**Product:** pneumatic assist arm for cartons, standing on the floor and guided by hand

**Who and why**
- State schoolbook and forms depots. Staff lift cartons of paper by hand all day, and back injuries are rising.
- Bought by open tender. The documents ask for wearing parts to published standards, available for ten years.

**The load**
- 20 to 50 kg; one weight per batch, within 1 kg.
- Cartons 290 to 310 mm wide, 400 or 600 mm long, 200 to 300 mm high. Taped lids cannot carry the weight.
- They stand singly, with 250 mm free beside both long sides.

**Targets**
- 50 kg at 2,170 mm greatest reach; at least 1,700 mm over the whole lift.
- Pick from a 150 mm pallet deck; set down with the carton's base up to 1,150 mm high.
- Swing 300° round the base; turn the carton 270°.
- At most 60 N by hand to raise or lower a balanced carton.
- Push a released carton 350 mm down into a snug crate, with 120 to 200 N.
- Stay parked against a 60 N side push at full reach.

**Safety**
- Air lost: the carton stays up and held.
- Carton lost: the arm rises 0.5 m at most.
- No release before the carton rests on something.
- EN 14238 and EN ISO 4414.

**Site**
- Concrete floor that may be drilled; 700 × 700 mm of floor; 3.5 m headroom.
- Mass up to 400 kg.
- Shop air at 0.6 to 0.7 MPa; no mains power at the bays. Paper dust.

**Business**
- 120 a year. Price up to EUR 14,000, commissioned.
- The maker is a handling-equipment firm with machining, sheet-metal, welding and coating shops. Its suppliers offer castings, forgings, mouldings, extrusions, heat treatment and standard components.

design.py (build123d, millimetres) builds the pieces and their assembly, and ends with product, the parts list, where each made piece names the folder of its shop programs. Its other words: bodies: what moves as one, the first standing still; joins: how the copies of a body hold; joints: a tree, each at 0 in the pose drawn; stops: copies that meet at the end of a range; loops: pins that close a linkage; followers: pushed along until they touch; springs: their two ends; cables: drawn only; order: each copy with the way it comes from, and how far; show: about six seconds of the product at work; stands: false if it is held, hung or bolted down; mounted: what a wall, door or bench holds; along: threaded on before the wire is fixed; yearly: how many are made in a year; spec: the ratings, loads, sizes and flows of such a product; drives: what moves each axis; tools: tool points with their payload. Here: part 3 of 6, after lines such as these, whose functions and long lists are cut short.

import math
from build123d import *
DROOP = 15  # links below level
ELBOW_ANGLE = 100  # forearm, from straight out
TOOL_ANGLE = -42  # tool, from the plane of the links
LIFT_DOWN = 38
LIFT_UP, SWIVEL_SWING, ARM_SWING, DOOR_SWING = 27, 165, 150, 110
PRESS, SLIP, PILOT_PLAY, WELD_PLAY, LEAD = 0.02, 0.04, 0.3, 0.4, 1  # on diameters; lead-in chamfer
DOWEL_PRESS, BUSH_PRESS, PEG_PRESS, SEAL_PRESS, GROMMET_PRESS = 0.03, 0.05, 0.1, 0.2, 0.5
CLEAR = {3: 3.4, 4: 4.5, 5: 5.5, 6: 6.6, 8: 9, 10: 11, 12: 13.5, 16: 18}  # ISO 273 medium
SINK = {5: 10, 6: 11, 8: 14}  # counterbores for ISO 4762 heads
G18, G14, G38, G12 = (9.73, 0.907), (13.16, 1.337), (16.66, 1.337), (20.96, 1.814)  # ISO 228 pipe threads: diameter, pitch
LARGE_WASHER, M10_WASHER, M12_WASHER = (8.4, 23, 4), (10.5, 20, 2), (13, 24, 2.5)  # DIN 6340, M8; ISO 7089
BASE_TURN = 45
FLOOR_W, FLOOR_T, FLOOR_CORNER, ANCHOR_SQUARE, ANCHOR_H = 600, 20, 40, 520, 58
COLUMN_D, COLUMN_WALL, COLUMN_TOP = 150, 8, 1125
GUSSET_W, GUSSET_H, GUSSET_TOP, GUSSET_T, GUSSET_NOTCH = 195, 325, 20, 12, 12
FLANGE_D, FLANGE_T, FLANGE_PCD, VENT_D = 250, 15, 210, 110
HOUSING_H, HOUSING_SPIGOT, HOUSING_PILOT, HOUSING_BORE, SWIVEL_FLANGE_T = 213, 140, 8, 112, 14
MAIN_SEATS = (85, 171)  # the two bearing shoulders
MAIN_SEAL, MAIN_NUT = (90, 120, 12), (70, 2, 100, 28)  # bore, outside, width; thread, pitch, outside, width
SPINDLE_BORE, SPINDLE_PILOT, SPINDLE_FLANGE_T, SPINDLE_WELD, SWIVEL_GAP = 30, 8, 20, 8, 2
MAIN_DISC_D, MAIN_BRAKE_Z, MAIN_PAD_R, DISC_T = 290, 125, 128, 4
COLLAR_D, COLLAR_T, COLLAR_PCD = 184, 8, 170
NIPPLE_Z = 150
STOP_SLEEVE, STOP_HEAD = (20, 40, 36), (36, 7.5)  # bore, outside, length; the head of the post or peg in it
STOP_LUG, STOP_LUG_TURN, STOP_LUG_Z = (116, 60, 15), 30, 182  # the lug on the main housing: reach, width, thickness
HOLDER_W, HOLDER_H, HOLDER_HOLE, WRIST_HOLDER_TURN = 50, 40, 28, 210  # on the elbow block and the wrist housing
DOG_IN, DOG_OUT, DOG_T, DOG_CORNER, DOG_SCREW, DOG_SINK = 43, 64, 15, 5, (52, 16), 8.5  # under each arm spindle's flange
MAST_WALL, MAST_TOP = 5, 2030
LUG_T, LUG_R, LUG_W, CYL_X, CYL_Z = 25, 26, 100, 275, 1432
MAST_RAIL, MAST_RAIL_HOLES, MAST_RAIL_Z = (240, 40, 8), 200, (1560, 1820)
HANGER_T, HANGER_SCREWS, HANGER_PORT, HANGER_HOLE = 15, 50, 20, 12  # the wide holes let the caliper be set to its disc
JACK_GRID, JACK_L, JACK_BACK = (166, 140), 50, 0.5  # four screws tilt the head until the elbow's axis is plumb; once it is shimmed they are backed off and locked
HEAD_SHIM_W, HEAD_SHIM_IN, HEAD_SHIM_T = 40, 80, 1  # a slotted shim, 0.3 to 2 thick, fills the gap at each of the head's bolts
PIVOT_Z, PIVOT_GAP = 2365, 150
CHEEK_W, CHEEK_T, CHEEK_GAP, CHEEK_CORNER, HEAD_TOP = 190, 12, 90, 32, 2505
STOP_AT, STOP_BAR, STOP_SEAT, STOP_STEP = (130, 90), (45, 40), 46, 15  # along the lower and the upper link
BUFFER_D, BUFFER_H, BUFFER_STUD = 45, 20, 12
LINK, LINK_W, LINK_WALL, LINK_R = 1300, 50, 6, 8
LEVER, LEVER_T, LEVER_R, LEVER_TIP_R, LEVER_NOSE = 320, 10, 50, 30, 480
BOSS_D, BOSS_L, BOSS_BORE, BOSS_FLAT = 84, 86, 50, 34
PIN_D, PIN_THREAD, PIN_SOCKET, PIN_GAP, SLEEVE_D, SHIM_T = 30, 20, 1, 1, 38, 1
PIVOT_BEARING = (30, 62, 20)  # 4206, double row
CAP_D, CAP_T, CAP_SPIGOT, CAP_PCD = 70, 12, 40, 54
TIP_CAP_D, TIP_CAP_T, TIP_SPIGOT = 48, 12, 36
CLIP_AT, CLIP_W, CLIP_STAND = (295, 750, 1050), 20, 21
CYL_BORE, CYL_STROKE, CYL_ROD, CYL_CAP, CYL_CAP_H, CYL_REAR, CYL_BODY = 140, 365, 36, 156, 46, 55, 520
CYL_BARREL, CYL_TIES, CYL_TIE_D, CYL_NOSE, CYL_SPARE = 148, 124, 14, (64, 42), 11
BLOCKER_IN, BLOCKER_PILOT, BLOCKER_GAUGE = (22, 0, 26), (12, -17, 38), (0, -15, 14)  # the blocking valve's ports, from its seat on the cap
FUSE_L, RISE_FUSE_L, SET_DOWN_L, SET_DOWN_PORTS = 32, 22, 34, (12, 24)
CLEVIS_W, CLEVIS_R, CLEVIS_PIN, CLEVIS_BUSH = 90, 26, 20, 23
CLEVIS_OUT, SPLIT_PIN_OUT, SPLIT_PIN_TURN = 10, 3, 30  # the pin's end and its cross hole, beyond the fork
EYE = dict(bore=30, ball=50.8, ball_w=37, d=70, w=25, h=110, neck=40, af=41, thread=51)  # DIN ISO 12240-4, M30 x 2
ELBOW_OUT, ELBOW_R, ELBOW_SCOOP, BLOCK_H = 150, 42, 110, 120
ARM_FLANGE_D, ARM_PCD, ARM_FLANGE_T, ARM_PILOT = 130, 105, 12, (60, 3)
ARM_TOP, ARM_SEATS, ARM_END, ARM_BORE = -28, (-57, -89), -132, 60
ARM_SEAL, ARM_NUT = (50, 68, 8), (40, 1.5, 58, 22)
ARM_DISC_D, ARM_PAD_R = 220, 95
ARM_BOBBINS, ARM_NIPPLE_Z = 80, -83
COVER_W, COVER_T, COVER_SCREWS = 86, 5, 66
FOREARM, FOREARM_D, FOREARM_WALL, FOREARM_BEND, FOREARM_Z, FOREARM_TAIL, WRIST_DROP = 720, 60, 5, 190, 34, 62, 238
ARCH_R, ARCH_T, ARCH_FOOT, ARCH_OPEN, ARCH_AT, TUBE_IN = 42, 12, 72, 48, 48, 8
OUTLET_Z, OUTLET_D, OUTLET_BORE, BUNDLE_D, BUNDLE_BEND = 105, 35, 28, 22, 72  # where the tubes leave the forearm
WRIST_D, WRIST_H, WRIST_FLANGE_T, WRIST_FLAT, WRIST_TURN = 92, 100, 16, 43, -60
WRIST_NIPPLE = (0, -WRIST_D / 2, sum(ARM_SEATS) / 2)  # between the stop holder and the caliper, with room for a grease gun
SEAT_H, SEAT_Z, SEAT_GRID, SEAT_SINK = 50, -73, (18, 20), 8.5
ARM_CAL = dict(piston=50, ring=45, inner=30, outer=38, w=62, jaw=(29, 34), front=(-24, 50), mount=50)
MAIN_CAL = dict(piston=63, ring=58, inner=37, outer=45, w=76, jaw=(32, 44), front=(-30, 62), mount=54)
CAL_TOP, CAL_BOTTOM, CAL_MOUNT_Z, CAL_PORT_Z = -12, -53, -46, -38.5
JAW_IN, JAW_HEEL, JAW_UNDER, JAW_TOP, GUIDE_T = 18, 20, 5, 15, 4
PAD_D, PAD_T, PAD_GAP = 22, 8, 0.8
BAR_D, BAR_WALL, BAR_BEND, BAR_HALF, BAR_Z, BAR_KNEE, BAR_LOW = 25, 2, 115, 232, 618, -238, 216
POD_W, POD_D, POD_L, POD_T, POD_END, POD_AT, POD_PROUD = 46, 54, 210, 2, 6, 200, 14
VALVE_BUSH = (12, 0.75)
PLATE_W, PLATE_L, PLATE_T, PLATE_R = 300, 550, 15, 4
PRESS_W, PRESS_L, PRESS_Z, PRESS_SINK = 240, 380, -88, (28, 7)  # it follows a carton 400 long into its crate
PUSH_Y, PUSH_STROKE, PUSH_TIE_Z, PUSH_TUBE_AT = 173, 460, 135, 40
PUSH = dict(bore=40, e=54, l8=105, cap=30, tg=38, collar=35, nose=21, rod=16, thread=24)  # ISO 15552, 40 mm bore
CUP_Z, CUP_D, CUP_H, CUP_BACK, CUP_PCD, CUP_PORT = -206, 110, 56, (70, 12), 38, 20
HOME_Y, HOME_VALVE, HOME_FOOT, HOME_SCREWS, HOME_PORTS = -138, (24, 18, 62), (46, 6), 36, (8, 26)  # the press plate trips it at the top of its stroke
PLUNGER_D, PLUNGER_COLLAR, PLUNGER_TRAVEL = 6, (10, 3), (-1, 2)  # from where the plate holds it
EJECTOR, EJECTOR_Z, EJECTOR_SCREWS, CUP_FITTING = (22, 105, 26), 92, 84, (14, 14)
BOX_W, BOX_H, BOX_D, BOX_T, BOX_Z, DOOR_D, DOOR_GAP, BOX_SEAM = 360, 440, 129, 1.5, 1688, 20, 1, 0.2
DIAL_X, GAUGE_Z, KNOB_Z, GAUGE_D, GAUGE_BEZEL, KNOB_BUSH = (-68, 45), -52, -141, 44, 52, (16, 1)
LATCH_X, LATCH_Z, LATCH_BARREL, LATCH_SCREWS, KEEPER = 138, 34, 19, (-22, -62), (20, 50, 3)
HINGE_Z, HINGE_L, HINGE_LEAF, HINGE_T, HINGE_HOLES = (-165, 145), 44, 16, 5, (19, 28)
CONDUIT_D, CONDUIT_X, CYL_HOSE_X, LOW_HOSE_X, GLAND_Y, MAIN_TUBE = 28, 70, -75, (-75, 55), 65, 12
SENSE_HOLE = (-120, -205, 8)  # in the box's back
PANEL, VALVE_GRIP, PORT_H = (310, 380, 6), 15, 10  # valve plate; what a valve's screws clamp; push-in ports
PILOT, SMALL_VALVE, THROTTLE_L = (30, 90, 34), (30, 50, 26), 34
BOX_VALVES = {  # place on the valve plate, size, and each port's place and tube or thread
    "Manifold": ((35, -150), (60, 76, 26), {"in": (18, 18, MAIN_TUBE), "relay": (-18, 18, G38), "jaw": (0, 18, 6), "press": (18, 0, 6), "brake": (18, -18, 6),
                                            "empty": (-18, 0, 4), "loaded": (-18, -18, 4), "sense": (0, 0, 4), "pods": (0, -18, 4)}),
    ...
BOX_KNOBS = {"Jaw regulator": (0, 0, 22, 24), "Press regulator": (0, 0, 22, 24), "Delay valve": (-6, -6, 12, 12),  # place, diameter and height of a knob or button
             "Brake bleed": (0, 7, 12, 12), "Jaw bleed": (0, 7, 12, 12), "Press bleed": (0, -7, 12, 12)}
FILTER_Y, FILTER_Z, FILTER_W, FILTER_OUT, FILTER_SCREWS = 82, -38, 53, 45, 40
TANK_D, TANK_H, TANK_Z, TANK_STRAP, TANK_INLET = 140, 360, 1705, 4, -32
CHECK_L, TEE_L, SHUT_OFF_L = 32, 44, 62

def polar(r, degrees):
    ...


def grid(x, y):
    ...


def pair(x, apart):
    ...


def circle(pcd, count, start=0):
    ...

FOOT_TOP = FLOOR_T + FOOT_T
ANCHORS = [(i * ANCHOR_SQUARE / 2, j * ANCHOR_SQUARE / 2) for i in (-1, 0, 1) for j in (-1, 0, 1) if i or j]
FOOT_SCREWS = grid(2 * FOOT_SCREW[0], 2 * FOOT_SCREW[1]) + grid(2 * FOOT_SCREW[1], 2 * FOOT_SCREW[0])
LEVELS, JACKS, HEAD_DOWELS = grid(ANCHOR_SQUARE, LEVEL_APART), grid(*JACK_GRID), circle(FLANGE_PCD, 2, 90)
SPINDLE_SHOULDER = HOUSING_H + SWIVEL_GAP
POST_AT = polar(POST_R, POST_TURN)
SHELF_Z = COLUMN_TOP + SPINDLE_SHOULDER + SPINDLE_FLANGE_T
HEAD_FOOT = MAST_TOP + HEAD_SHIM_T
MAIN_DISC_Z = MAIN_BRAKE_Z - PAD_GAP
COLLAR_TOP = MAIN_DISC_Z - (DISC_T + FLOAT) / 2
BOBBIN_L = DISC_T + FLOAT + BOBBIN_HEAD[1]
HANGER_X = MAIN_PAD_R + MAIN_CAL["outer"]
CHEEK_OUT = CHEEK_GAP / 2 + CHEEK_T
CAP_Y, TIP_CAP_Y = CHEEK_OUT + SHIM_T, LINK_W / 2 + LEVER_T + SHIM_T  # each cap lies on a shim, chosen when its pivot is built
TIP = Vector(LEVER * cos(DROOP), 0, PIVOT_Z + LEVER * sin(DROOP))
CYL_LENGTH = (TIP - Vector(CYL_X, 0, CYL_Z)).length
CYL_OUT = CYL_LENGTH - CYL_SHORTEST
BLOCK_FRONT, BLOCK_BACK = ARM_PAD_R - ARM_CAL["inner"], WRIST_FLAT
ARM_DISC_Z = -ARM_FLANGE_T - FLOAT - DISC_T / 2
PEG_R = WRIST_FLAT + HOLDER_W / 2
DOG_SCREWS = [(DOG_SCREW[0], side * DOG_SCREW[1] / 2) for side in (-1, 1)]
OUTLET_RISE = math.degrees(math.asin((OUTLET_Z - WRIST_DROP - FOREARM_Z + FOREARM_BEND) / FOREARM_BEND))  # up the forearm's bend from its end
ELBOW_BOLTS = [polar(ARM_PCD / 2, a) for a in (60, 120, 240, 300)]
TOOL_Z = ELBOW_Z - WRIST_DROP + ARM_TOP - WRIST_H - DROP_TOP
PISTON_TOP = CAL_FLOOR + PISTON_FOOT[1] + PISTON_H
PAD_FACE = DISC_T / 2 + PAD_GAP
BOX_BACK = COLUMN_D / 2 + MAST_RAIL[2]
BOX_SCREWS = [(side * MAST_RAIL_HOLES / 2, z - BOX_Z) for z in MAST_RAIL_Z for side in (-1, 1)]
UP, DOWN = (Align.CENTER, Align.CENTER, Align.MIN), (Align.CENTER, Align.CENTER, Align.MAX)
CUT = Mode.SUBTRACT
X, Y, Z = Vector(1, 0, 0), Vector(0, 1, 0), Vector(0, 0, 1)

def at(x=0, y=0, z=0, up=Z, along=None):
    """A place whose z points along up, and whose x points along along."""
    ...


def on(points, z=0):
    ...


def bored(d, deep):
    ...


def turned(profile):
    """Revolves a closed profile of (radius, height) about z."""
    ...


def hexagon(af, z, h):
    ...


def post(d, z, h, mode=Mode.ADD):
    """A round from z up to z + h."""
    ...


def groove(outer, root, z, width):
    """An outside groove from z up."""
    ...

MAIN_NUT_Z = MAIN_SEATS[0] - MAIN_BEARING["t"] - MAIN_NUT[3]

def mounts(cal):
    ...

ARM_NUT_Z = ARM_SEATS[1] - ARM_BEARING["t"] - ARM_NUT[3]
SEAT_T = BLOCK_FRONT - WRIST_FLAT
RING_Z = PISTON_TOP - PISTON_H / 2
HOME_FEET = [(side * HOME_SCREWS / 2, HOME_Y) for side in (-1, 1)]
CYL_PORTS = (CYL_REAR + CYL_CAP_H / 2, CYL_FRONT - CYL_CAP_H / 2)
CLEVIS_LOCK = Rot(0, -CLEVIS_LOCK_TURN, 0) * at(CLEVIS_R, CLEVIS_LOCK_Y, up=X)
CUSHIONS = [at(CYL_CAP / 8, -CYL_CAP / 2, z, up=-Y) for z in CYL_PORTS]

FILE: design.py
def make_check_valve():
    with BuildPart() as valve:
        hexagon(22, 0, CHECK_L)
        post(G38[0], -9, 9)
        post(G38[0], CHECK_L - 11, 11, CUT)
        post(10, -9, CHECK_L, CUT)
    return valve.part


def make_supply_tee():
    """Its thread points to -z; the supply hose comes from +z, and a pilot tube leaves toward +x."""
    with BuildPart() as tee:
        hexagon(19, 0, 6)
        post(G38[0], -9, 9)
        post(MAIN_TUBE + 6, 6, TEE_L - 6)
        with Locations(at(0, 0, TEE_L / 3, up=X)):
            Cylinder(4.5, 20, align=UP)
        with Locations(at(20, 0, TEE_L / 3, up=X)):
            bored(4, 20)
        post(MAIN_TUBE, TEE_L - 18, 18, CUT)
        post(10, -9, TEE_L, CUT)
    return tee.part


def make_shut_off_valve():
    """Its thread points to -z; the hose leaves toward +z."""
    with BuildPart() as valve:
        hexagon(22, 0, 6)
        post(G38[0], -9, 9)
        post(20, 6, SHUT_OFF_L - 6)
        post(30, 12, 28)  # sleeve
        post(MAIN_TUBE, SHUT_OFF_L - 18, 18, CUT)
        post(10, -9, SHUT_OFF_L, CUT)
    return valve.part


def make_relief_valve():
    with BuildPart() as valve:
        hexagon(17, 0, 10)
        post(G14[0], -8, 8)
        post(14, 10, 28)
        post(9, 38, 6)  # test knob
    return valve.part


def make_speed_fuse():
    """It screws into the blocking valve's inlet; the hose comes from +z."""
    with BuildPart() as fuse:
        hexagon(22, 0, FUSE_L / 2)
        post(G38[0], -9, 9)
        post(MAIN_TUBE + 6, 0, FUSE_L)
        post(MAIN_TUBE, FUSE_L - 16, 16, CUT)
        post(10, -9, FUSE_L, CUT)
    return fuse.part


def make_rise_fuse():
    """Between the cap side's port and its silencer."""
    with BuildPart() as fuse:
        hexagon(27, 0, RISE_FUSE_L)
        post(G12[0], -10, 10)
        post(G12[0], RISE_FUSE_L - 12, 12, CUT)
        post(12, -10, RISE_FUSE_L, CUT)
    return fuse.part


def make_rise_throttle():
    """Its thread points to -z, its needle to -x; the hose leaves toward +z."""
    with BuildPart() as throttle:
        post(MAIN_TUBE + 8, 0, THROTTLE_L)
        post(G38[0], -9, 9)
        with Locations(at(0, 0, 9, up=-X)):
            Cylinder(3.5, 22, align=UP)  # needle
            Cylinder(5.5, 15, align=UP)  # lock nut
        post(MAIN_TUBE, THROTTLE_L - 16, 16, CUT)
        post(8, -9, THROTTLE_L, CUT)
    return throttle.part


def make_set_down_valve():
    """Its thread points to -z; both tubes come from +x."""
    with BuildPart() as valve:
        hexagon(17, 0, 5)
        post(G18[0], -6, 6)
        post(20, 5, SET_DOWN_L - 5)
        post(10, SET_DOWN_L, 8)  # adjusting screw
        with Locations(*[at(16, 0, z, up=X) for z in SET_DOWN_PORTS]):
            Cylinder(4.4, 10, align=DOWN)
            bored(4, 10)
        post(3, -6, 9, CUT)
    return valve.part


def make_cup_fitting():
    """A plain push-in fitting, turned by a key in its bore."""
    with BuildPart() as fitting:
        post(CUP_FITTING[0], 0, CUP_FITTING[1] - 3)
        chamfer(fitting.edges().sort_by(Axis.Z)[-1], LEAD)
        post(CUP_FITTING[0] - 1, CUP_FITTING[1] - 2, 2)  # release ring
        post(G18[0], -6, CUP_FITTING[1] + 5)
        post(8, 0, CUP_FITTING[1], CUT)
        with BuildSketch():
            RegularPolygon(2.5, 6, major_radius=False)
        extrude(amount=-6, mode=CUT)
    return fitting.part


PLUNGER_TIP = -PRESS_Z - PLATE_T
PLUNGER_ROOT = HOME_VALVE[2] - 16


def make_home_valve():
    """Its foot lies on z = 0, its plunger points to +z, its ports face -y."""
    w, d, h = HOME_VALVE
    with BuildPart() as valve:
        Box(HOME_FOOT[0], d, HOME_FOOT[1], align=UP)
        Box(w, d, h, align=UP)
        with on([(x, 0) for x, _ in HOME_FEET], HOME_FOOT[1]):
            bored(CLEAR[4], HOME_FOOT[1])
        with Locations(*[at(side * HOME_PORTS[0] / 2, -d / 2, HOME_PORTS[1], up=-Y) for side in (-1, 1)]):
            bored(4, 10)
        post(PLUNGER_COLLAR[0] + 0.1, PLUNGER_ROOT + PLUNGER_TRAVEL[0], PLUNGER_COLLAR[1] + PLUNGER_TRAVEL[1] - PLUNGER_TRAVEL[0], CUT)
        post(PLUNGER_D + 0.1, PLUNGER_ROOT, h, CUT)
    return valve.part


def make_home_valve_plunger():
    """Drawn as the press plate holds it in."""
    with BuildPart() as plunger:
        post(PLUNGER_D, PLUNGER_ROOT, PLUNGER_TIP - PLUNGER_ROOT)
        chamfer(plunger.edges().sort_by(Axis.Z)[-1], LEAD)
        post(PLUNGER_COLLAR[0], PLUNGER_ROOT, PLUNGER_COLLAR[1])
    return plunger.part


def make_drain_cock():
    with BuildPart() as cock:
        hexagon(14, 0, 8)
        post(G14[0], -7, 7)
        post(8, 8, 8)
        post(16, 16, 6)  # knurled knob
    return cock.part


def make_gland(thread, bore):
    with BuildPart() as gland:
        hexagon(thread + 4, 0, 5)
        turned([(bore / 2, -8), (thread / 2, -8), (thread / 2, 0), (thread / 2 + 1.5, 0), (thread / 2 + 1.5, 18), (bore / 2 + 1.5, 23), (bore / 2, 23)])
        post(bore, -8, 31, CUT)
    return gland.part


def make_blocking_valve():
    """Its thread points to -z; the inlet and the pilot face +x, and the gauge port, on the cylinder's side of the seat, -y."""
    with BuildPart() as valve:
        hexagon(24, 0, 5)
        post(G12[0], -10, 10)
        post(28, 5, 39)
        post(9, 44, 4)  # bleed button
        with Locations(at(*BLOCKER_IN, up=X)):
            Cylinder(11, BLOCKER_IN[0], align=DOWN)
            bored(G38[0], 10)
            bored(10, BLOCKER_IN[0])
        with Locations(at(*BLOCKER_PILOT, up=X)):
            Cylinder(4.4, 2 * BLOCKER_PILOT[0], align=DOWN)
            bored(4, 10)
        with Locations(at(*BLOCKER_GAUGE, up=-Y)):
            Cylinder(8, 8, align=DOWN)
            bored(G18[0], 7)
            bored(3, -BLOCKER_GAUGE[1])
        post(10, -10, BLOCKER_IN[2] + 15, CUT)
    return valve.part


def make_silencer():
    with BuildPart() as silencer:
        hexagon(24, 0, 6)
        turned([(0, -10), (G12[0] / 2, -10), (G12[0] / 2, 6), (7, 32), (0, 32)])
    return silencer.part


def make_cup_back():
    """The face that is screwed on lies on z = 0; the cup opens toward +z."""
    with BuildPart() as back:
        post(CUP_BACK[0], 0, CUP_BACK[1])
        chamfer(back.edges().sort_by(Axis.Z)[0], 3)
        post(G18[0], 0, CUP_BACK[1], CUT)
        with Locations(*[at(x, y, up=-Z) for x, y in circle(CUP_PCD, 4, 45)]):
            bored(5, 9)
    return back.part


def make_cup():
    r, z, h = CUP_D / 2, CUP_BACK[1], CUP_H - CUP_BACK[1]
    with BuildPart() as cup:
        with BuildSketch(Plane.XZ):
            with BuildLine():
                outer = Spline((CUP_BACK[0] / 2, z), (0.86 * r, z + 0.18 * h), (0.9 * r, z + 0.36 * h), (0.7 * r, z + 0.6 * h), (0.8 * r, z + 0.82 * h), (r, z + h))
                inner = Spline((r - 4, z + h), (0.73 * r, z + 0.86 * h), (0.63 * r, z + 0.6 * h), (0.83 * r, z + 0.34 * h), (0.8 * r, z + 0.21 * h), (CUP_BACK[0] / 2 - 2, z + 3))
                Line(outer @ 1, inner @ 0)
                Polyline(inner @ 1, (G18[0] / 2, z + 3), (G18[0] / 2, z), outer @ 0)
            make_face()
        revolve(axis=Axis.Z)
    return cup.part


def valve_block(w, l, h, ports, screws, knob=None):
    """A valve body on z = 0 with two screw holes along y, and on top push-in ports (x, y, tube), tapped ports (x, y, thread) and a knob."""
    with BuildPart() as valve:
        with BuildSketch():
            RectangleRounded(w, l, 3)
        extrude(amount=h)
        for x, y, size in ports:
            if size is G38:
                with Locations((x, y, h)):
                    bored(G38[0], 11)
            else:
                with Locations((x, y, h + PORT_H)):
                    Cylinder(size / 2 + 2.5, PORT_H, align=DOWN)
                    bored(size, PORT_H)
        if knob:
            with Locations((*knob[:2], h)):
                Cylinder(knob[2] / 2, knob[3], align=UP)
        with on(pair(0, screws), h):
            CounterBoreHole(CLEAR[4] / 2, 4, h - VALVE_GRIP)
    return valve.part


def make_box_valve(name):
    _, size, ports = BOX_VALVES[name]
    return valve_block(*size, ports.values(), size[1] - 12, BOX_KNOBS.get(name))


EJECTOR_PORTS = [(0, k * (CUP_FITTING[0] + 3) / 2) for k in (-3, -1, 1, 3)]
EJECTOR_SIGNAL, EJECTOR_BLOW_OFF = (EJECTOR[0] / 2, 33, 15), (EJECTOR[0] / 2, 20, 9)


def make_ejector():
    with BuildPart() as ejector:
        add(valve_block(*EJECTOR, [], EJECTOR_SCREWS))
        with on(EJECTOR_PORTS, EJECTOR[2]):
            bored(G18[0], 7)
        with Locations(at(0, EJECTOR[1] / 2, EJECTOR[2] / 2, up=Y)):
            Cylinder(6.5, 12, align=UP)
        with Locations(at(0, EJECTOR[1] / 2 + 12, EJECTOR[2] / 2, up=Y)):
            bored(6, 12)
        with Locations(at(*EJECTOR_SIGNAL, up=X), at(*EJECTOR_BLOW_OFF, up=X)):
            bored(4, 8)
        with Locations(at(0, -EJECTOR[1] / 2, EJECTOR[2] / 2, up=-Y)):
            Cylinder(7, 8, align=UP)  # silencer
    return ejector.part


POD_VALVE, POD_PORTS = (26, 18, 24), (-6, 6)


def make_pod_valve():
    """The panel's inside lies on z = 0."""
    with BuildPart() as valve:
        Box(*POD_VALVE, align=DOWN)
        post(VALVE_BUSH[0], 0, POD_T + 6)
        with Locations(*[at(x, 0, -POD_VALVE[2], up=-Z) for x in POD_PORTS]):
            bored(4, 8)
    return valve.part


def make_lever_head():
    with BuildPart() as head:
        hexagon(16, 0, 8)
        post(VALVE_BUSH[0], 0, 6.5, CUT)
        with Locations((0, 0, 8)):
            Box(12, 10, 6, align=UP)
        with BuildSketch(Plane.XY.offset(14)):
            with Locations((10, 0)):
                SlotOverall(46, 11)
            with Locations((28, 0)):
                Circle(8.5)
        extrude(amount=3)
    return head.part


def make_toggle_head():
    with BuildPart() as head:
        hexagon(16, 0, 4)
        post(14, 4, 6)
        post(VALVE_BUSH[0], 0, 6.5, CUT)
        with Locations(Pos(0, 0, 8.5) * Rot(-18, 0, 0)):
            Cone(2, 3, 22, align=UP)
    return head.part


def make_gauge_case():
    """The door's outside lies on z = 0."""
    with BuildPart() as case:
        turned([(0, -38), (5, -38), (5, -24), (GAUGE_D / 2, -24), (GAUGE_D / 2, 0), (GAUGE_BEZEL / 2, 0), (GAUGE_BEZEL / 2, 4), (GAUGE_BEZEL / 2 - 2, 6), (GAUGE_D / 2 - 2, 6), (GAUGE_D / 2 - 2, 1), (0, 1)])
        post(4, -38, 10, CUT)
        post(1.5, 1, 3)  # arbor
    return case.part


def make_filter_gauge_case():
    with BuildPart() as case:
        turned([(0, -38), (G18[0] / 2, -38), (G18[0] / 2, -30), (7, -30), (7, -20), (GAUGE_D / 2, -20), (GAUGE_D / 2, 6), (GAUGE_D / 2 - 2, 6), (GAUGE_D / 2 - 2, 1), (0, 1)])
        post(1.5, 1, 3)  # arbor
    return case.part


def make_gauge_dial():
    with BuildPart() as dial:
        post(GAUGE_D - 4.1, 1, 1)
        post(2, 1, 1, CUT)
        with Locations((0, 0, 2)):
            with PolarLocations(GAUGE_D / 2 - 6, 11, -45, 270, endpoint=True):
                Box(4, 0.7, 0.3, align=DOWN, mode=CUT)
    return dial.part


def make_gauge_pointer():
    with BuildPart() as pointer:
        post(4, 2, 2)
        with BuildSketch(Plane.XY.offset(3)):
            Polygon((-5, -1), (15, -0.3), (15, 0.3), (-5, 1), align=None, rotation=135)
        extrude(amount=0.6)
        post(1.5, 2, 2, CUT)
    return pointer.part


REGULATOR_PORTS = [(-9, 0), (9, -9), (9, 9)]  # out, in, gauge


def make_regulator():
    """The door's inside lies on z = 0."""
    with BuildPart() as regulator:
        Cylinder(15, 14, align=DOWN)
        with Locations((0, 0, -14)):
            Box(35, 35, 32, align=DOWN)
        post(KNOB_BUSH[0], 0, BOX_T + 6)
        with Locations(*[at(x, y, -46, up=-Z) for x, y in REGULATOR_PORTS]):
            bored(4, 8)
    return regulator.part

def make_regulator_knob():
    with BuildPart() as knob:
        hexagon(20, 0, 4)
        post(18, 4, 6)
        post(25, 10, 16)
        fillet(knob.edges().sort_by(Axis.Z)[-1], 2)
        with Locations((0, 0, 10)):
            with PolarLocations(13, 12):
                Cylinder(1.5, 16, align=UP, mode=CUT)
        post(KNOB_BUSH[0], 0, 6.5, CUT)
    return knob.part


def make_filter_body():
    """Upright, its ports along y; the bracket lies against the box at -x."""
    w = FILTER_W
    with BuildPart() as body:
        with BuildSketch():
            RectangleRounded(w, w, 6)
        extrude(amount=22, both=True)
        post(w - 3, -42, 76)
        post(46, -42, 10, CUT)  # the bowl screws in
        post(46, 34, 10)  # panel nut
        post(38, 34, 48)  # knob
        chamfer(body.edges().sort_by(Axis.Z)[-1], 3)
        with Locations((0, 0, 52)):
            with PolarLocations(20, 10):
                Cylinder(2.5, 30, align=UP, mode=CUT)
        groove(w, w - 6, -28, 3)
        with Locations((-FILTER_OUT, 0, 0)):
            Box(FILTER_OUT - w / 2 + 1, FILTER_SCREWS + 12, 20, align=(Align.MIN, Align.CENTER, Align.CENTER))
        with Locations(*[at(-FILTER_OUT, side * FILTER_SCREWS / 2, up=-X) for side in (-1, 1)]):
            bored(5, 12)
        with Locations(*[at(0, side * w / 2, up=Y * side) for side in (-1, 1)]):
            bored(G38[0], 10)
        with Locations(at(w / 2, up=X)):
            bored(G18[0], 9)
        post(22, -72, 40)  # element
        post(34, -76, 4)  # baffle
    return body.part


def make_filter_bowl():
    with BuildPart() as bowl:
        turned([(0, -130), (5, -130), (5, -120), (16, -116), (23, -104), (23, -32), (20, -32), (20, -103), (14, -113), (0, -116)])
        with Locations((0, 0, -56)):
            with PolarLocations(23, 8):
                Box(3, 3, 44, align=DOWN)  # ribs
        post(FILTER_W - 1, -56, 13.5)  # collar
        post(40, -56, 14, CUT)
    return bowl.part


TANK_Y = TANK_STRAP + TANK_D / 2 - 1
TANK_PORTS = [(at(x, TANK_Y, side * (TANK_H / 2 + 8), up=Z * side, along=-X), size)  # inlet, outlet, drain, relief
              for x, side, size in ((TANK_INLET, -1, G38), (0, 1, G38), (0, -1, G14), (-TANK_INLET, 1, G14))]


def make_receiver():
    """Upright; its two straps lie on y = 0."""
    with BuildPart() as tank:
        with Locations((0, TANK_Y, 0)):
            Cylinder(TANK_D / 2, TANK_H)
        fillet(tank.edges().filter_by(GeomType.CIRCLE), 30)
        with Locations(*[(0, 0, z - TANK_Z) for z in MAST_RAIL_Z]):
            Box(MAST_RAIL[0] - 12, TANK_STRAP, 30, align=(Align.CENTER, Align.MIN, Align.CENTER))
            Box(44, 10, 30, align=(Align.CENTER, Align.MIN, Align.CENTER))
        for mouth, size in TANK_PORTS:
            with Locations(mouth):
                Cylinder(12, 16, align=DOWN)
                bored(size[0], 16)
        with Locations((0, TANK_Y, 0)):
            Cylinder(TANK_D / 2 - 2.5, TANK_H - 60, mode=CUT)
            Cylinder(TANK_D / 2 - 14, TANK_H - 16, mode=CUT)
        with Locations(*[at(x, TANK_STRAP, y + BOX_Z - TANK_Z, up=Y) for x, y in BOX_SCREWS]):
            bored(CLEAR[8], TANK_STRAP)
    return tank.part


def make_conduit_clip():
    with BuildPart() as clip:
        with BuildSketch(Plane.YZ):
            with Locations((0, CLIP_STAND)):
                Circle(CONDUIT_D / 2 + 5)
            Rectangle(CONDUIT_D, CLIP_STAND / 2, align=(Align.CENTER, Align.MIN))
            with Locations((0, CLIP_STAND)):
                Circle(CONDUIT_D / 2 + 0.5, mode=CUT)
                Rectangle(CONDUIT_D / 2, CONDUIT_D, align=(Align.CENTER, Align.MIN), mode=CUT)
        extrude(amount=CLIP_W / 2, both=True)
        with Locations((0, 0, CLIP_STAND)):
            CounterBoreHole(CLEAR[5] / 2, SINK[5] / 2, CLIP_STAND - 2)
    return clip.part


def make_cable_tie(d, hose, apart):
    """Round a tube on the z axis and a hose beside it on +x."""
    lean = math.degrees(math.acos((d - hose) / 2 / apart))
    with BuildPart() as tie:
        with BuildSketch():
            for grow, mode in ((1.2, Mode.ADD), (0, CUT)):
                big, small = d / 2 + grow, hose / 2 + grow
                Circle(big, mode=mode)
                with Locations((apart, 0)):
                    Circle(small, mode=mode)
                Polygon(polar(big, -lean), Vector(apart, 0) + Vector(*polar(small, -lean)), Vector(apart, 0) + Vector(*polar(small, lean)), polar(big, lean), align=None, mode=mode)
        extrude(amount=2.4, both=True)
        with Locations((-d / 2 - 0.5, 0, 0)):
            Box(5, 6, 6, align=(Align.MAX, Align.CENTER, Align.CENTER))
    return tie.part


def make_cylinder_tie():
    """Round the press cylinder's barrel and a tube beside it on +y."""
    with BuildPart() as tie:
        with BuildSketch():
            for grow, mode in ((1.2, Mode.ADD), (0, CUT)):
                half, corner = PUSH["e"] / 2 - 2 + grow, 8 + grow
                foot, top = Vector(half - corner, half - corner) + Vector(*polar(corner, 50)), Vector(0, PUSH_TUBE_AT) + Vector(*polar(3.5 + grow, 50))
                RectangleRounded(2 * half, 2 * half, corner, mode=mode)
                Polygon((foot.X, foot.Y), (top.X, top.Y), (0, top.Y + 1), (-top.X, top.Y), (-foot.X, foot.Y), align=None, mode=mode)
        extrude(amount=2.4, both=True)
        with Locations((-PUSH["e"] / 2 + 1.5, 0, 0)):
            Box(5, 6, 6, align=(Align.MAX, Align.CENTER, Align.CENTER))
    return tie.part


def make_tube_grommet():
    """Closes the forearm's tail round the conduit."""
    r, bore = FOREARM_D / 2, CONDUIT_D / 2 + 0.5
    with BuildPart() as grommet:
        turned([(bore, 3), (r - 1, 3), (r, 2), (r, 0), (r - FOREARM_WALL + GROMMET_PRESS / 2, 0), (r - FOREARM_WALL + GROMMET_PRESS / 2, -13), (r - FOREARM_WALL - 1, -15), (bore, -15)])
    return grommet.part


def make_outlet_grommet():
    """Drawn as it lies round the forearm, whose axis runs along y."""
    r = FOREARM_D / 2
    with BuildPart() as grommet:
        for d, inner in ((OUTLET_D + 7, r), (OUTLET_D + GROMMET_PRESS, r - FOREARM_WALL - 0.5)):
            with BuildPart(mode=Mode.PRIVATE) as ring:
                with Locations(at(0, 0, -r, up=Y)):
                    Cylinder(r + 2.5, FOREARM_D)
                    Cylinder(inner, FOREARM_D, mode=CUT)
                post(d, -r, FOREARM_D, Mode.INTERSECT)
            add(ring.part)
        post(OUTLET_BORE, -r, FOREARM_D, CUT)
    return grommet.part


def make_box_grommet():
    r, lip = SENSE_HOLE[2] / 2, 1.8
    with BuildPart() as grommet:
        turned([(2.5, lip), (r + 2, lip), (r + 2, 0), (r, 0), (r, -BOX_T), (r + 2, -BOX_T), (r + 2, -BOX_T - lip), (2.5, -BOX_T - lip)])
    return grommet.part


# ---------------------------------------------------------------- bought: door furniture
def make_hinge_leaf(knuckles):
    """The pin lies along y at height HINGE_T; the leaf lies on z = 0 toward +x."""
    with BuildPart() as leaf:
        with Locations((DOOR_GAP / 2, 0, 0)):
            Box(HINGE_LEAF, HINGE_L, HINGE_T, align=(Align.MIN, Align.CENTER, Align.MIN))
        with Locations(at(0, 0, HINGE_T, up=Y)):
            Cylinder(HINGE_T - 0.8, HINGE_L, mode=CUT)
        for y, length in knuckles:
            with Locations(at(0, y, HINGE_T, up=Y)):
                Cylinder(HINGE_T - 1, length)
            with Locations((1, y, 1)):
                Box(HINGE_T, length, HINGE_T - 1, align=(Align.MIN, Align.CENTER, Align.MIN))
        with Locations(at(0, 0, HINGE_T, up=Y)):
            Cylinder(1.5 + 0.05 * (len(knuckles) == 1), HINGE_L, mode=CUT if len(knuckles) == 1 else Mode.ADD)
        with on([(HINGE_HOLES[0] / 2, side * HINGE_HOLES[1] / 2) for side in (-1, 1)], HINGE_T):
            bored(4, HINGE_T)
    return leaf.part


def make_hinge_frame_leaf():
    return make_hinge_leaf([(side * 3 * HINGE_L / 8, HINGE_L / 4) for side in (-1, 1)])


def make_hinge_door_leaf():
    return make_hinge_leaf([(0, HINGE_L / 2 - 0.4)])


LATCH_DEEP = DOOR_D + DOOR_GAP + KEEPER[2]


def make_latch_case():
    """The door's outside lies on z = 0."""
    with BuildPart() as case:
        with BuildSketch():
            with Locations((0, -30)):
                SlotOverall(88, 27, rotation=90)
        extrude(amount=6)
        chamfer(case.edges().group_by(Axis.Z)[-1], 1.5)
        post(LATCH_BARREL, 0.2 - LATCH_DEEP + 3, LATCH_DEEP - 3)
        post(10.1, -LATCH_DEEP, 2 * LATCH_DEEP, CUT)
        with Locations(*[at(0, y, up=-Z) for y in LATCH_SCREWS]):
            bored(4, 5)
    return case.part


def make_latch_handle():
    with BuildPart() as handle:
        with BuildSketch(Plane.XY.offset(6.1)):
            with Locations((0, -28)):
                SlotOverall(72, 16, rotation=90)
        extrude(amount=6)
        fillet(handle.edges().group_by(Axis.Z)[-1], 2)
        with Locations((0, -50, 12.1)):
            bored(9, 0.5)  # lock barrel
            Box(1.5, 6, 4, align=DOWN, mode=CUT)
        post(10, -LATCH_DEEP, LATCH_DEEP + 7)
        with Locations((0, 0, -LATCH_DEEP)):
            Box(6, 6, 2.8, align=DOWN)  # drive square
        post(4, -LATCH_DEEP - 3, 12, CUT)
    return handle.part


def make_latch_tongue():
    with BuildPart() as tongue:
        with BuildSketch():
            with Locations((13, 0)):
                SlotOverall(44, 18)
            Rectangle(6.05, 6.05, mode=CUT)
        extrude(amount=-3)
    return tongue.part


# ---------------------------------------------------------------- where each copy stands, and in what order it goes on
AT, BODIES, JOINS, ORDER = {}, {"base": []}, [], []
WORLD = Location()


def point(frame, x=0, y=0, z=0):
    return (frame * Pos(x, y, z)).position


def way(frame, direction):
    return point(frame, *direction) - frame.position


def listed(vector):
    return [round(v, 4) for v in vector]


def copy(piece, body, place):
    AT.setdefault(piece, []).append(place)
    BODIES.setdefault(body, []).append(name := f"{piece}-{len(AT[piece])}")
    return name


def step(steps, names, direction, travel):
    steps.append({"put": names, "from": listed(direction), "travel": travel})
    return names


def fit(steps, piece, body, places, side=Z, travel=100):
    """Puts copies on, each from the given side of its own place; copies that come the same way share a step."""
    names, ways = [], {}
    for place in places if isinstance(places, list) else [places]:
        names.append(copy(piece, body, place))
        ways.setdefault(tuple(round(v, 4) + 0 for v in way(place, side)), []).append(names[-1])
    for direction, together in ways.items():
        step(steps, together, direction, travel)
    return names if isinstance(places, list) else names[0]


def unit(steps, parts, place, side=Z, travel=100):
    """The parts of one bought unit, as (piece, body), go on together."""
    return step(steps, [copy(piece, body, place) for piece, body in parts], way(place, side), travel)


def singly(steps, piece, body, places, travel):
    """Copies that stand round a tube go on one by one."""
    return [fit(steps, piece, body, place, travel=travel) for place in places]


def screws(steps, size, body, places, kind="Screw"):
    """Every screw and flange nut goes in with medium threadlocker."""
    return fit(steps, f"{kind} {size}", body, places, travel=int(size.split("x")[1]) + 3)


def group(steps, name, inner, direction=Z, travel=100):
    steps.append({"group": name, "steps": inner})
    step(steps, ["@" + name], direction, travel)


def join(how, piece, *others):
    JOINS.extend([piece, other, how] for other in others)


def spread(frame, points, z=0, up=Z):
    return [frame * at(x, y, z, up=up) for x, y in points]


def flange_bolts(body, frame, start, top, bottom):
    """Each nut is held under the flange from the side, while its screw goes in from above."""
    places = [frame * Rot(0, 0, start + 60 * k) * Pos(FLANGE_PCD / 2) for k in range(6)]
    for place in places:
        fit(ORDER, "Washer M12", body, place * Pos(0, 0, top), travel=10)
        fit(ORDER, "Nut M12", body, place * at(z=bottom, up=-Z), X, 35)
        screws(ORDER, "M12x45" if top - bottom < 2 * FLANGE_T else "M12x50", body, place * Pos(0, 0, top + M12_WASHER[2]))


BASE = Rot(0, 0, BASE_TURN)
SWIVEL = Pos(0, 0, COLUMN_TOP)
HEAD = Pos(0, 0, PIVOT_Z)
UPPER = HEAD * Rot(0, -DROOP, 0)
LOWER = Pos(0, 0, -PIVOT_GAP) * UPPER
KNUCKLE = Pos(point(UPPER, -LINK))
ELBOW = KNUCKLE * Pos(-ELBOW_OUT, 0, ELBOW_R - ARM_TOP)
FORE = ELBOW * Rot(0, 0, 180 + ELBOW_ANGLE)
WRIST = FORE * Pos(FOREARM, 0, -WRIST_DROP) * Rot(0, 0, WRIST_TURN)
TOOL = Pos(WRIST.position.X, WRIST.position.Y, TOOL_Z) * Rot(0, 0, TOOL_ANGLE)
CYL_WAY = (TIP - Vector(CYL_X, 0, CYL_Z)).normalized()
CYLINDER = at(CYL_X, 0, CYL_Z, up=CYL_WAY, along=Y.cross(CYL_WAY))
BOX = at(0, -BOX_BACK, BOX_Z, up=-Y)
FACE = BOX * Pos(0, 0, BOX_D + DOOR_GAP + DOOR_D)
CALIPERS = {"swivel": SWIVEL * at(MAIN_PAD_R, 0, MAIN_BRAKE_Z, up=-Z), "elbow": ELBOW * Rot(0, 0, 180) * Pos(ARM_PAD_R, 0, ARM_DISC_Z), "wrist": WRIST * Pos(ARM_PAD_R, 0, ARM_DISC_Z)}
BRAKES, SWIVELS = {}, {}


def caliper(joint, body, cal=ARM_CAL):
    """Builds a brake caliper on the bench."""
    steps, frame, moving = [], CALIPERS[joint], joint + " piston"

    def named(piece):
        return "Main " + piece if cal is MAIN_CAL else piece.capitalize()

    case = fit(steps, named("caliper body"), body, frame)
    inner = []
    piston = fit(inner, named("brake piston"), moving, frame)
    fit(inner, named("O-ring"), moving, frame * Pos(0, 0, RING_Z), -Z, 20)
    pad = fit(inner, "Brake pad", moving, frame * Pos(0, 0, -PAD_FACE - PAD_T), travel=10)
    join("glue", pad, piston)
    group(steps, joint + " piston", inner, way(frame, Z), 45)
    spring = fit(steps, "Brake spring", body, frame * Pos(0, 0, PISTON_TOP), travel=35)
    fit(steps, named("pad guide"), body, frame * Pos(0, 0, CAL_TOP), travel=15)
    screws(steps, "M4x12", body, spread(frame, pair(*cal["front"]), CAL_TOP + GUIDE_T))
    inner = []
    jaw = fit(inner, named("caliper jaw"), body, frame)
    join("glue", fixed := fit(inner, "Brake pad", body, frame * at(z=PAD_FACE + PAD_T, up=-Z), travel=20), jaw)
    group(steps, joint + " jaw", inner, way(frame, Z), 20)
    screws(steps, "M6x30", body, spread(frame, pair(*cal["jaw"]), JAW_TOP - 6.5))
    port = frame * at(cal["outer"], 0, CAL_PORT_Z, up=X)
    fit(steps, "Fitting 4", body, port, travel=10)
    BRAKES[joint] = dict(body=body, case=case, piston=piston, pad=pad, fixed=fixed, spring=spring, bore=cal["piston"], port=port * Pos(0, 0, 20))
    return steps


def caliper_mounts(joint, cal, out=0):
    return [CALIPERS[joint] * at(cal["outer"] + out, y, CAL_MOUNT_Z, up=X) for y in mounts(cal)]


def bobbins(steps, body, seats):
    names = fit(steps, "Disc bobbin", body, seats, travel=12)
    screws(steps, "M6x16", body, [seat * Pos(0, 0, BOBBIN_L) for seat in seats], "Button screw")
    return names


def taper_bearing(steps, size, place, housing, cup_body, cone_body):
    """The cup is pressed in by its own rim; the cone only slides."""
    cup, _ = unit(steps, [(size + " cup", cup_body), (size + " cone", cone_body)], place)
    join("press", cup, housing)


def sleeved(piece, body, place):
    """A stop post or peg in its polyurethane sleeve."""
    steps = []
    pin, sleeve = fit(steps, piece, body, place), fit(steps, "Stop sleeve", body, place)
    join("press", sleeve, pin)
    return steps, pin, sleeve


# Floor plate and column
fit(ORDER, "Floor plate", "base", BASE)
fit(ORDER, "Level screw", "base", spread(BASE, LEVELS, FLOOR_T), travel=25)
STUDS = fit(ORDER, "Anchor stud", "base", spread(BASE, ANCHORS), travel=30)
fit(ORDER, "Washer M16", "base", spread(BASE, ANCHORS, FLOOR_T), travel=45)
fit(ORDER, "Nut M16", "base", spread(BASE, ANCHORS, FLOOR_T + 3), travel=45)
steps = []
fit(steps, "Foot plate", "base", BASE * Pos(0, 0, FLOOR_T))
join("weld", fit(steps, "Column tube", "base", Pos(0, 0, FOOT_TOP)), "Foot plate-1")  # welds are MAG fillets, but for the butt seams of the handlebar
for gusset in fit(steps, "Gusset", "base", [Rot(0, 0, 90 * k) * at(COLUMN_D / 2, GUSSET_T / 2, FOOT_TOP, up=-Y) for k in range(4)], X, 200):
    join("weld", gusset, "Foot plate-1", "Column tube-1")
join("weld", fit(steps, "Column flange", "base", SWIVEL * Pos(0, 0, -FLANGE_T)), "Column tube-1")
group(ORDER, "column", steps)
fit(ORDER, "Washer M12", "base", spread(BASE, FOOT_SCREWS, FOOT_TOP), travel=10)
screws(ORDER, "M12x35", "base", spread(BASE, FOOT_SCREWS, FOOT_TOP + M12_WASHER[2]))

# Main swivel
steps, inner = [], []
fit(inner, "Swivel flange", "base", SWIVEL)
join("weld", fit(inner, "Swivel housing", "base", SWIVEL), "Swivel flange-1")
join("weld", fit(inner, "Disc collar", "base", SWIVEL * Pos(0, 0, COLLAR_TOP - COLLAR_T), travel=110), "Swivel housing-1")
join("weld", fit(inner, "Stop lug", "base", SWIVEL * Rot(0, 0, STOP_LUG_TURN) * Pos(0, 0, STOP_LUG_Z), X, 50), "Swivel housing-1")
group(steps, "swivel housing", inner)
fit(steps, "Main disc", "base", SWIVEL * Pos(0, 0, MAIN_DISC_Z - DISC_T / 2))  # it lies on the fixed pad, and its far side on the collar; drawn level
bobbins(steps, "base", spread(SWIVEL, circle(COLLAR_PCD, 6), COLLAR_TOP))
fit(steps, "Grease nipple", "base", SWIVEL * at(0, COLUMN_D / 2, NIPPLE_Z, up=Y), travel=10)
taper_bearing(steps, "Main bearing", SWIVEL * at(z=MAIN_SEATS[1]), "Swivel housing-1", "base", "mast")
join("press", fit(steps, "Seal ring", "base", SWIVEL * Pos(0, 0, HOUSING_H - MAIN_SEAL[2]), travel=20), "Swivel housing-1")
join("press", fit(steps, "Main seal", "base", SWIVEL * Pos(0, 0, HOUSING_H - MAIN_SEAL[2]), travel=20), "Seal ring-1")
inner, weld = [], []
join("weld", fit(weld, "Main spindle", "mast", SWIVEL), fit(weld, "Spindle flange", "mast", SWIVEL * Pos(0, 0, SPINDLE_SHOULDER), travel=35))
group(inner, "spindle weldment", weld)
stop, STOP_POST_COPY, POST_SLEEVE = sleeved("Stop post", "mast", SWIVEL * Pos(*POST_AT, SPINDLE_SHOULDER - STOP_SLEEVE[2]))
group(inner, "stop post", stop, -Z, 65)
join("press", STOP_POST_COPY, "Spindle flange-1")
group(steps, "main spindle", inner, travel=250)
taper_bearing(steps, "Main bearing", SWIVEL * at(z=MAIN_SEATS[0], up=-Z), "Swivel housing-1", "base", "mast")
fit(steps, "Main ring nut", "mast", SWIVEL * Pos(0, 0, MAIN_NUT_Z), -Z)
group(ORDER, "swivel", steps, travel=40)
flange_bolts("base", SWIVEL, 0, SWIVEL_FLANGE_T, -FLANGE_T)

# Mast, with the main brake
steps, SHELF = [], Pos(0, 0, SHELF_Z)
fit(steps, "Mast plate", "mast", SHELF)
join("weld", fit(steps, "Mast tube", "mast", SHELF * Pos(0, 0, FLANGE_T)), "Mast plate-1")
join("weld", fit(steps, "Mast rib", "mast", SHELF * at(COLUMN_D / 2, GUSSET_T / 2, FLANGE_T, up=-Y), Y), "Mast plate-1", "Mast tube-1")
join("weld", fit(steps, "Cylinder lug", "mast", at(CYL_X, LUG_T / 2, CYL_Z, up=-Y), Y), "Mast plate-1", "Mast rib-1")
join("weld", fit(steps, "Mast flange", "mast", Pos(0, 0, MAST_TOP - FLANGE_T)), "Mast tube-1")
join("weld", "Mast tube-1", *fit(steps, "Mast rail", "mast", [at(0, side * COLUMN_D / 2, z, up=Y * side) for side in (-1, 1) for z in MAST_RAIL_Z]))
group(ORDER, "mast", steps)
flange_bolts("mast", SHELF, 30, FLANGE_T, -SPINDLE_FLANGE_T)
fit(ORDER, "Washer M16", "mast", SHELF * Pos(*POST_AT, FLANGE_T), travel=30)
fit(ORDER, "Nut M16", "mast", SHELF * Pos(*POST_AT, FLANGE_T + 3), travel=30)
join("press", fit(ORDER, "Clevis bush", "mast", at(CYL_X, LUG_T / 2, CYL_Z, up=-Y), travel=30), "Cylinder lug-1")
steps = caliper("swivel", "mast", MAIN_CAL)
fit(steps, "Caliper hanger", "mast", SWIVEL * at(HANGER_X, 0, MAIN_BRAKE_Z, up=X), travel=30)
fit(steps, "Large washer", "mast", caliper_mounts("swivel", MAIN_CAL, HANGER_T), travel=10)
screws(steps, "M8x35", "mast", caliper_mounts("swivel", MAIN_CAL, HANGER_T + LARGE_WASHER[2]))  # made fast with the brake on, so that the caliper finds the disc's height
group(ORDER, "swivel brake", steps, X, 80)
screws(ORDER, "M8x30", "mast", spread(SHELF, [(HANGER_X + HANGER_T / 2, side * HANGER_SCREWS / 2) for side in (-1, 1)], FLANGE_T))

# Head
join("press", "Mast flange-1", *fit(ORDER, "Head dowel", "mast", spread(WORLD, HEAD_DOWELS, MAST_TOP - FLANGE_T), travel=35))
fit(ORDER, "Head shim", "mast", [Rot(0, 0, 60 * k) * Pos(0, 0, MAST_TOP) for k in range(6)], travel=20)
steps = []
foot = fit(steps, "Head flange", "mast", Pos(0, 0, HEAD_FOOT))
cheeks = fit(steps, "Head cheek", "mast", [HEAD * at(0, y, up=-Y) for y in (-CHEEK_GAP / 2, CHEEK_OUT)], Y)
join("weld", foot, *cheeks)
STOPS = [Pos(0, 0, -PIVOT_GAP) * HEAD * Rot(0, -LIFT_DOWN, 0) * at(-STOP_AT[0], 0, -LINK_W / 2 - BUFFER_H), HEAD * Rot(0, LIFT_UP, 0) * at(-STOP_AT[1], 0, LINK_W / 2 + BUFFER_H, up=-Z)]
for bar in step(steps, [copy("Stop bar", "mast", place) for place in STOPS], -X, 100):
    join("weld", bar, *cheeks)
join("weld", fit(steps, "Head roof", "mast", at(z=HEAD_TOP, up=-Z), -Z), *cheeks)
group(ORDER, "head", steps)
fit(ORDER, "Jack screw", "mast", spread(WORLD, JACKS, MAST_TOP + JACK_BACK + JACK_L), travel=20)
fit(ORDER, "Nut M10", "mast", spread(WORLD, JACKS, HEAD_FOOT + FLANGE_T), travel=40)
flange_bolts("mast", Pos(0, 0, MAST_TOP), 0, HEAD_SHIM_T + FLANGE_T, -FLANGE_T)
fit(ORDER, "Buffer", "mast", STOPS, travel=20)


def link(body, frame):
    """Welds a link, and sets its four bearings in with retaining compound."""
    steps, inner = [], []
    tube = fit(inner, f"{body.title()} link tube", body, frame)
    ends = [frame * at(x, up=Y, along=inward) for x, inward in ((0, -X), (-LINK, X))]
    bosses = fit(inner, "Link boss", body, ends, -X)
    join("weld", tube, *bosses)
    if body == "upper":
        for y, side in ((-LINK_W / 2, Z), (LINK_W / 2 + LEVER_T, -Z)):
            join("weld", fit(inner, "Lever plate", body, frame * at(0, y, up=-Y), side, 40), tube, bosses[0])
    group(steps, body + " weldment", inner)
    for boss, end, owner in zip(bosses, ends, ("mast", "elbow")):
        for up in (Z, -Z):
            outer, _ = unit(steps, [("Pivot bearing outer", body), ("Pivot bearing inner", owner)], end * at(up=up) * Pos(0, 0, BOSS_L / 2 - PIVOT_BEARING[2]), travel=25)
            join("glue", outer, boss)
            if up is Z:
                fit(steps, "Bearing sleeve", owner, end, -Z, 80)
    group(ORDER, body + " link", steps, way(frame, -X), 500)


def pivot(body, frame):
    """A pin through a link's bearings, and a cap on each cheek."""
    fit(ORDER, "Pivot pin", body, frame * at(up=-Y), travel=120)
    for side in (-1, 1):
        face = frame * at(0, side * CAP_Y, up=Y * side)
        fit(ORDER, "Pivot shim", body, face * Pos(0, 0, -SHIM_T), travel=10)
        fit(ORDER, "Pivot cap", body, face, travel=20)
        screws(ORDER, "M6x16", body, spread(face, circle(CAP_PCD, 4, 45), CAP_T - 6))
        screws(ORDER, "M8x20", body, face * Pos(0, 0, CAP_T - 8))


def arm_swivel(steps, joint, housing, holder, body, frame, spindle_frame, stop_turn=0):
    """Stop, bearings, seal, spindle, disc and nut of the elbow or the wrist; the spindle belongs to the forearm."""
    stop, peg, sleeve = sleeved("Stop peg", body, frame * Rot(0, 0, stop_turn) * at(PEG_R, 0, ARM_TOP, up=-Z))
    group(steps, joint + " stop", stop, travel=45)
    join("press", sleeve, holder)
    taper_bearing(steps, "Arm bearing", frame * at(z=ARM_SEATS[0]), housing, body, "forearm")
    join("press", fit(steps, "Arm seal", body, frame * Pos(0, 0, ARM_TOP - ARM_SEAL[2]), travel=20), housing)
    inner = []
    fit(inner, "Arm spindle", "forearm", spindle_frame)
    disc = fit(inner, "Arm disc", joint + " disc", spindle_frame * Pos(0, 0, ARM_DISC_Z - DISC_T / 2), -Z, 125)
    hung = bobbins(inner, "forearm", spread(spindle_frame, circle(ARM_BOBBINS, 6, 30), -ARM_FLANGE_T, -Z))
    dog = fit(inner, "Stop dog", "forearm", spindle_frame * Pos(0, 0, -ARM_FLANGE_T - DOG_T), -Z, 20)
    screws(inner, "M8x16", "forearm", spread(spindle_frame, DOG_SCREWS, -DOG_SINK))
    group(steps, joint + " spindle", inner, travel=115)
    taper_bearing(steps, "Arm bearing", frame * at(z=ARM_SEATS[1], up=-Z), housing, body, "forearm")
    fit(steps, "Arm ring nut", "forearm", frame * Pos(0, 0, ARM_NUT_Z), -Z, 50)
    SWIVELS[joint] = dict(disc=disc, bobbin=hung[0], stop=[dog, peg])


# Links and elbow
link("upper", UPPER)
pivot("mast", HEAD)
link("lower", LOWER)
pivot("mast", HEAD * Pos(0, 0, -PIVOT_GAP))
steps, inner = [], []
fit(inner, "Elbow block", "elbow", ELBOW)
join("weld", fit(inner, "Stop holder", "elbow", ELBOW * Pos(PEG_R, 0, ARM_TOP), X, 30), "Elbow block-1")
for y, side in ((-CHEEK_GAP / 2, Z), (CHEEK_OUT, -Z)):
    join("weld", fit(inner, "Elbow cheek", "elbow", KNUCKLE * at(0, y, up=-Y), side), "Elbow block-1")
group(steps, "elbow housing", inner)
fit(steps, "Angle nipple", "elbow", ELBOW * at(BLOCK_BACK, 0, ARM_NIPPLE_Z, up=X, along=-Z), travel=10)
arm_swivel(steps, "elbow", "Elbow block-1", "Stop holder-1", "elbow", ELBOW, FORE)
cover = ELBOW * at(z=ARM_TOP - BLOCK_H, up=-Z)
fit(steps, "Elbow cover", "elbow", cover, travel=20)
screws(steps, "M5x12", "elbow", spread(cover, grid(COVER_SCREWS, COVER_SCREWS), COVER_T))
group(steps, "elbow brake", caliper("elbow", "elbow"), -X, 60)
screws(steps, "M6x80", "elbow", caliper_mounts("elbow", ARM_CAL))
group(ORDER, "elbow", steps, -X, 150)
pivot("elbow", KNUCKLE)
pivot("elbow", KNUCKLE * Pos(0, 0, -PIVOT_GAP))
CLIPS = [UPPER * at(-s, -LINK_W / 2 - LEVER_T * (s < LEVER_NOSE), up=-Y) for s in CLIP_AT]
fit(ORDER, "Conduit clip", "upper", CLIPS, travel=20)
screws(ORDER, "M5x8", "upper", [clip * Pos(0, 0, 2) for clip in CLIPS])

# Lift cylinder
steps, ROD = [], CYLINDER * Pos(0, 0, CYL_OUT)
step(steps, [*[copy(f"Lift cylinder {part}", "cylinder", CYLINDER) for part in ("foot", "barrel", "head")], copy("Lift cylinder rod", "rod", ROD),
             *[copy("Lift cylinder tie", "cylinder", place) for place in spread(CYLINDER, grid(CYL_TIES, CYL_TIES))]], Z, 100)
EYE_AT = CYLINDER * Pos(0, 0, CYL_LENGTH)
fit(steps, "Rod nut", "rod", EYE_AT * Pos(0, 0, -EYE["h"] - 15), travel=60)
unit(steps, [("Rod eye", "rod"), ("Rod eye ball", "upper")], EYE_AT, travel=45)
BLOCKER = CYLINDER * at(CYL_CAP / 2, 0, CYL_PORTS[1], up=X, along=Z)
fit(steps, "Cushion screw", "cylinder", [CYLINDER * place for place in CUSHIONS], travel=12)
FUSE, SET_DOWN, BREATHER = BLOCKER * at(*BLOCKER_IN, up=X), BLOCKER * at(*BLOCKER_GAUGE, up=-Y), CYLINDER * at(CYL_CAP / 2, 0, CYL_PORTS[0], up=X)
inner = []
for piece, place in (("Blocking valve", BLOCKER), ("Speed fuse", FUSE), ("Set-down valve", SET_DOWN)):
    fit(inner, piece, "cylinder", place, travel=12)
group(steps, "port valves", inner, way(BLOCKER, Z), 15)
fit(steps, "Rise fuse", "cylinder", BREATHER, travel=15)
fit(steps, "Silencer", "cylinder", BREATHER * Pos(0, 0, RISE_FUSE_L), travel=15)
group(ORDER, "lift cylinder", steps, X, 150)
CLEVIS = at(CYL_X, CLEVIS_W / 2, CYL_Z, up=Y) * Rot(0, 0, SPLIT_PIN_TURN)
fit(ORDER, "Clevis pin", "cylinder", CLEVIS, travel=105)
fit(ORDER, "Split pin", "cylinder", CLEVIS * at(-CLEVIS_PIN / 2, 0, -CLEVIS_W - SPLIT_PIN_OUT, up=-X, along=Y), travel=35)
fit(ORDER, "Set screw", "cylinder", CYLINDER * CLEVIS_LOCK, travel=19)
fit(ORDER, "Tip pin", "upper", UPPER * at(LEVER, up=-Y), travel=75)
faces = [UPPER * at(LEVER, side * TIP_CAP_Y, up=Y * side) for side in (-1, 1)]
fit(ORDER, "Tip shim", "upper", [face * Pos(0, 0, -SHIM_T) for face in faces], travel=10)
fit(ORDER, "Tip cap", "upper", faces, travel=20)
screws(ORDER, "M8x20", "upper", [face * Pos(0, 0, TIP_CAP_T - 8) for face in faces], "Bright screw")

# Forearm and wrist
steps = []
fit(steps, "Forearm", "forearm", FORE)
arches = [fit(steps, "Forearm arch", "forearm", FORE * at(side * ARCH_AT - ARCH_T / 2, 0, FOREARM_Z, up=X), -Z, 130) for side in (1, -1)]
join("weld", "Forearm-1", *arches)
join("weld", fit(steps, "Elbow flange", "forearm", FORE, -Z), "Forearm-1", *arches)
join("weld", fit(steps, "Tube flange", "forearm", WRIST, -Z), "Forearm-1")
group(ORDER, "forearm", steps)
screws(ORDER, "M10x25", "forearm", spread(FORE, ELBOW_BOLTS, FLANGE_T))
FOREARM_KNEE = FORE * Pos(FOREARM - FOREARM_BEND, 0, FOREARM_Z - FOREARM_BEND)
OUTLET = FOREARM_KNEE * Rot(0, -OUTLET_RISE, 0) * at(FOREARM_BEND, FOREARM_D / 2, up=Y)
join("press", fit(ORDER, "Outlet grommet", "forearm", OUTLET, travel=20), "Forearm-1")
join("press", fit(ORDER, "Tube grommet", "forearm", FORE * at(-FOREARM_TAIL, 0, FOREARM_Z, up=-X), travel=20), "Forearm-1")
steps, inner = [], []
join("weld", fit(inner, "Wrist housing", "tool", WRIST), fit(inner, "Wrist stop holder", "tool", WRIST * Rot(0, 0, WRIST_HOLDER_TURN) * Pos(PEG_R, 0, ARM_TOP), X, 30))
group(steps, "wrist housing", inner)
fit(steps, "Grease nipple", "tool", WRIST * at(*WRIST_NIPPLE, up=-Y), travel=10)
arm_swivel(steps, "wrist", "Wrist housing-1", "Wrist stop holder-1", "tool", WRIST, WRIST * Rot(0, 0, WRIST_HOLDER_TURN - 180), WRIST_HOLDER_TURN)
seat = WRIST * at(WRIST_FLAT, 0, SEAT_Z, up=X)
fit(steps, "Caliper seat", "tool", seat, travel=30)
screws(steps, "M6x20", "tool", spread(seat, grid(*SEAT_GRID), SEAT_T - SEAT_SINK))

group(steps, "wrist brake", caliper("wrist", "tool"), way(WRIST, X), 60)
screws(steps, "M6x80", "tool", caliper_mounts("wrist", ARM_CAL))
group(ORDER, "wrist", steps, -Z, 50)
singly(ORDER, "Screw M10x25", "forearm", spread(WRIST, circle(ARM_PCD, 6), FLANGE_T), 28)

# Drop tube, handlebar and pods
steps, inner = [], []
fit(inner, "Drop tube", "tool", TOOL * Pos(0, 0, FLANGE_T - TUBE_IN))
DROP_FLANGE = WRIST * Pos(0, 0, ARM_TOP - WRIST_H - FLANGE_T) * Rot(0, 0, 30)
join("weld", "Drop tube-1", fit(inner, "Tube flange", "tool", DROP_FLANGE), fit(inner, "Tube flange", "tool", TOOL * Rot(0, 0, 30), -Z))
group(steps, "drop tube", inner)
bar, inner, PODS = [], [], {}
CLAMP = TOOL * Pos(0, 0, BAR_Z)
fit(inner, "Clamp saddle", "tool", CLAMP)
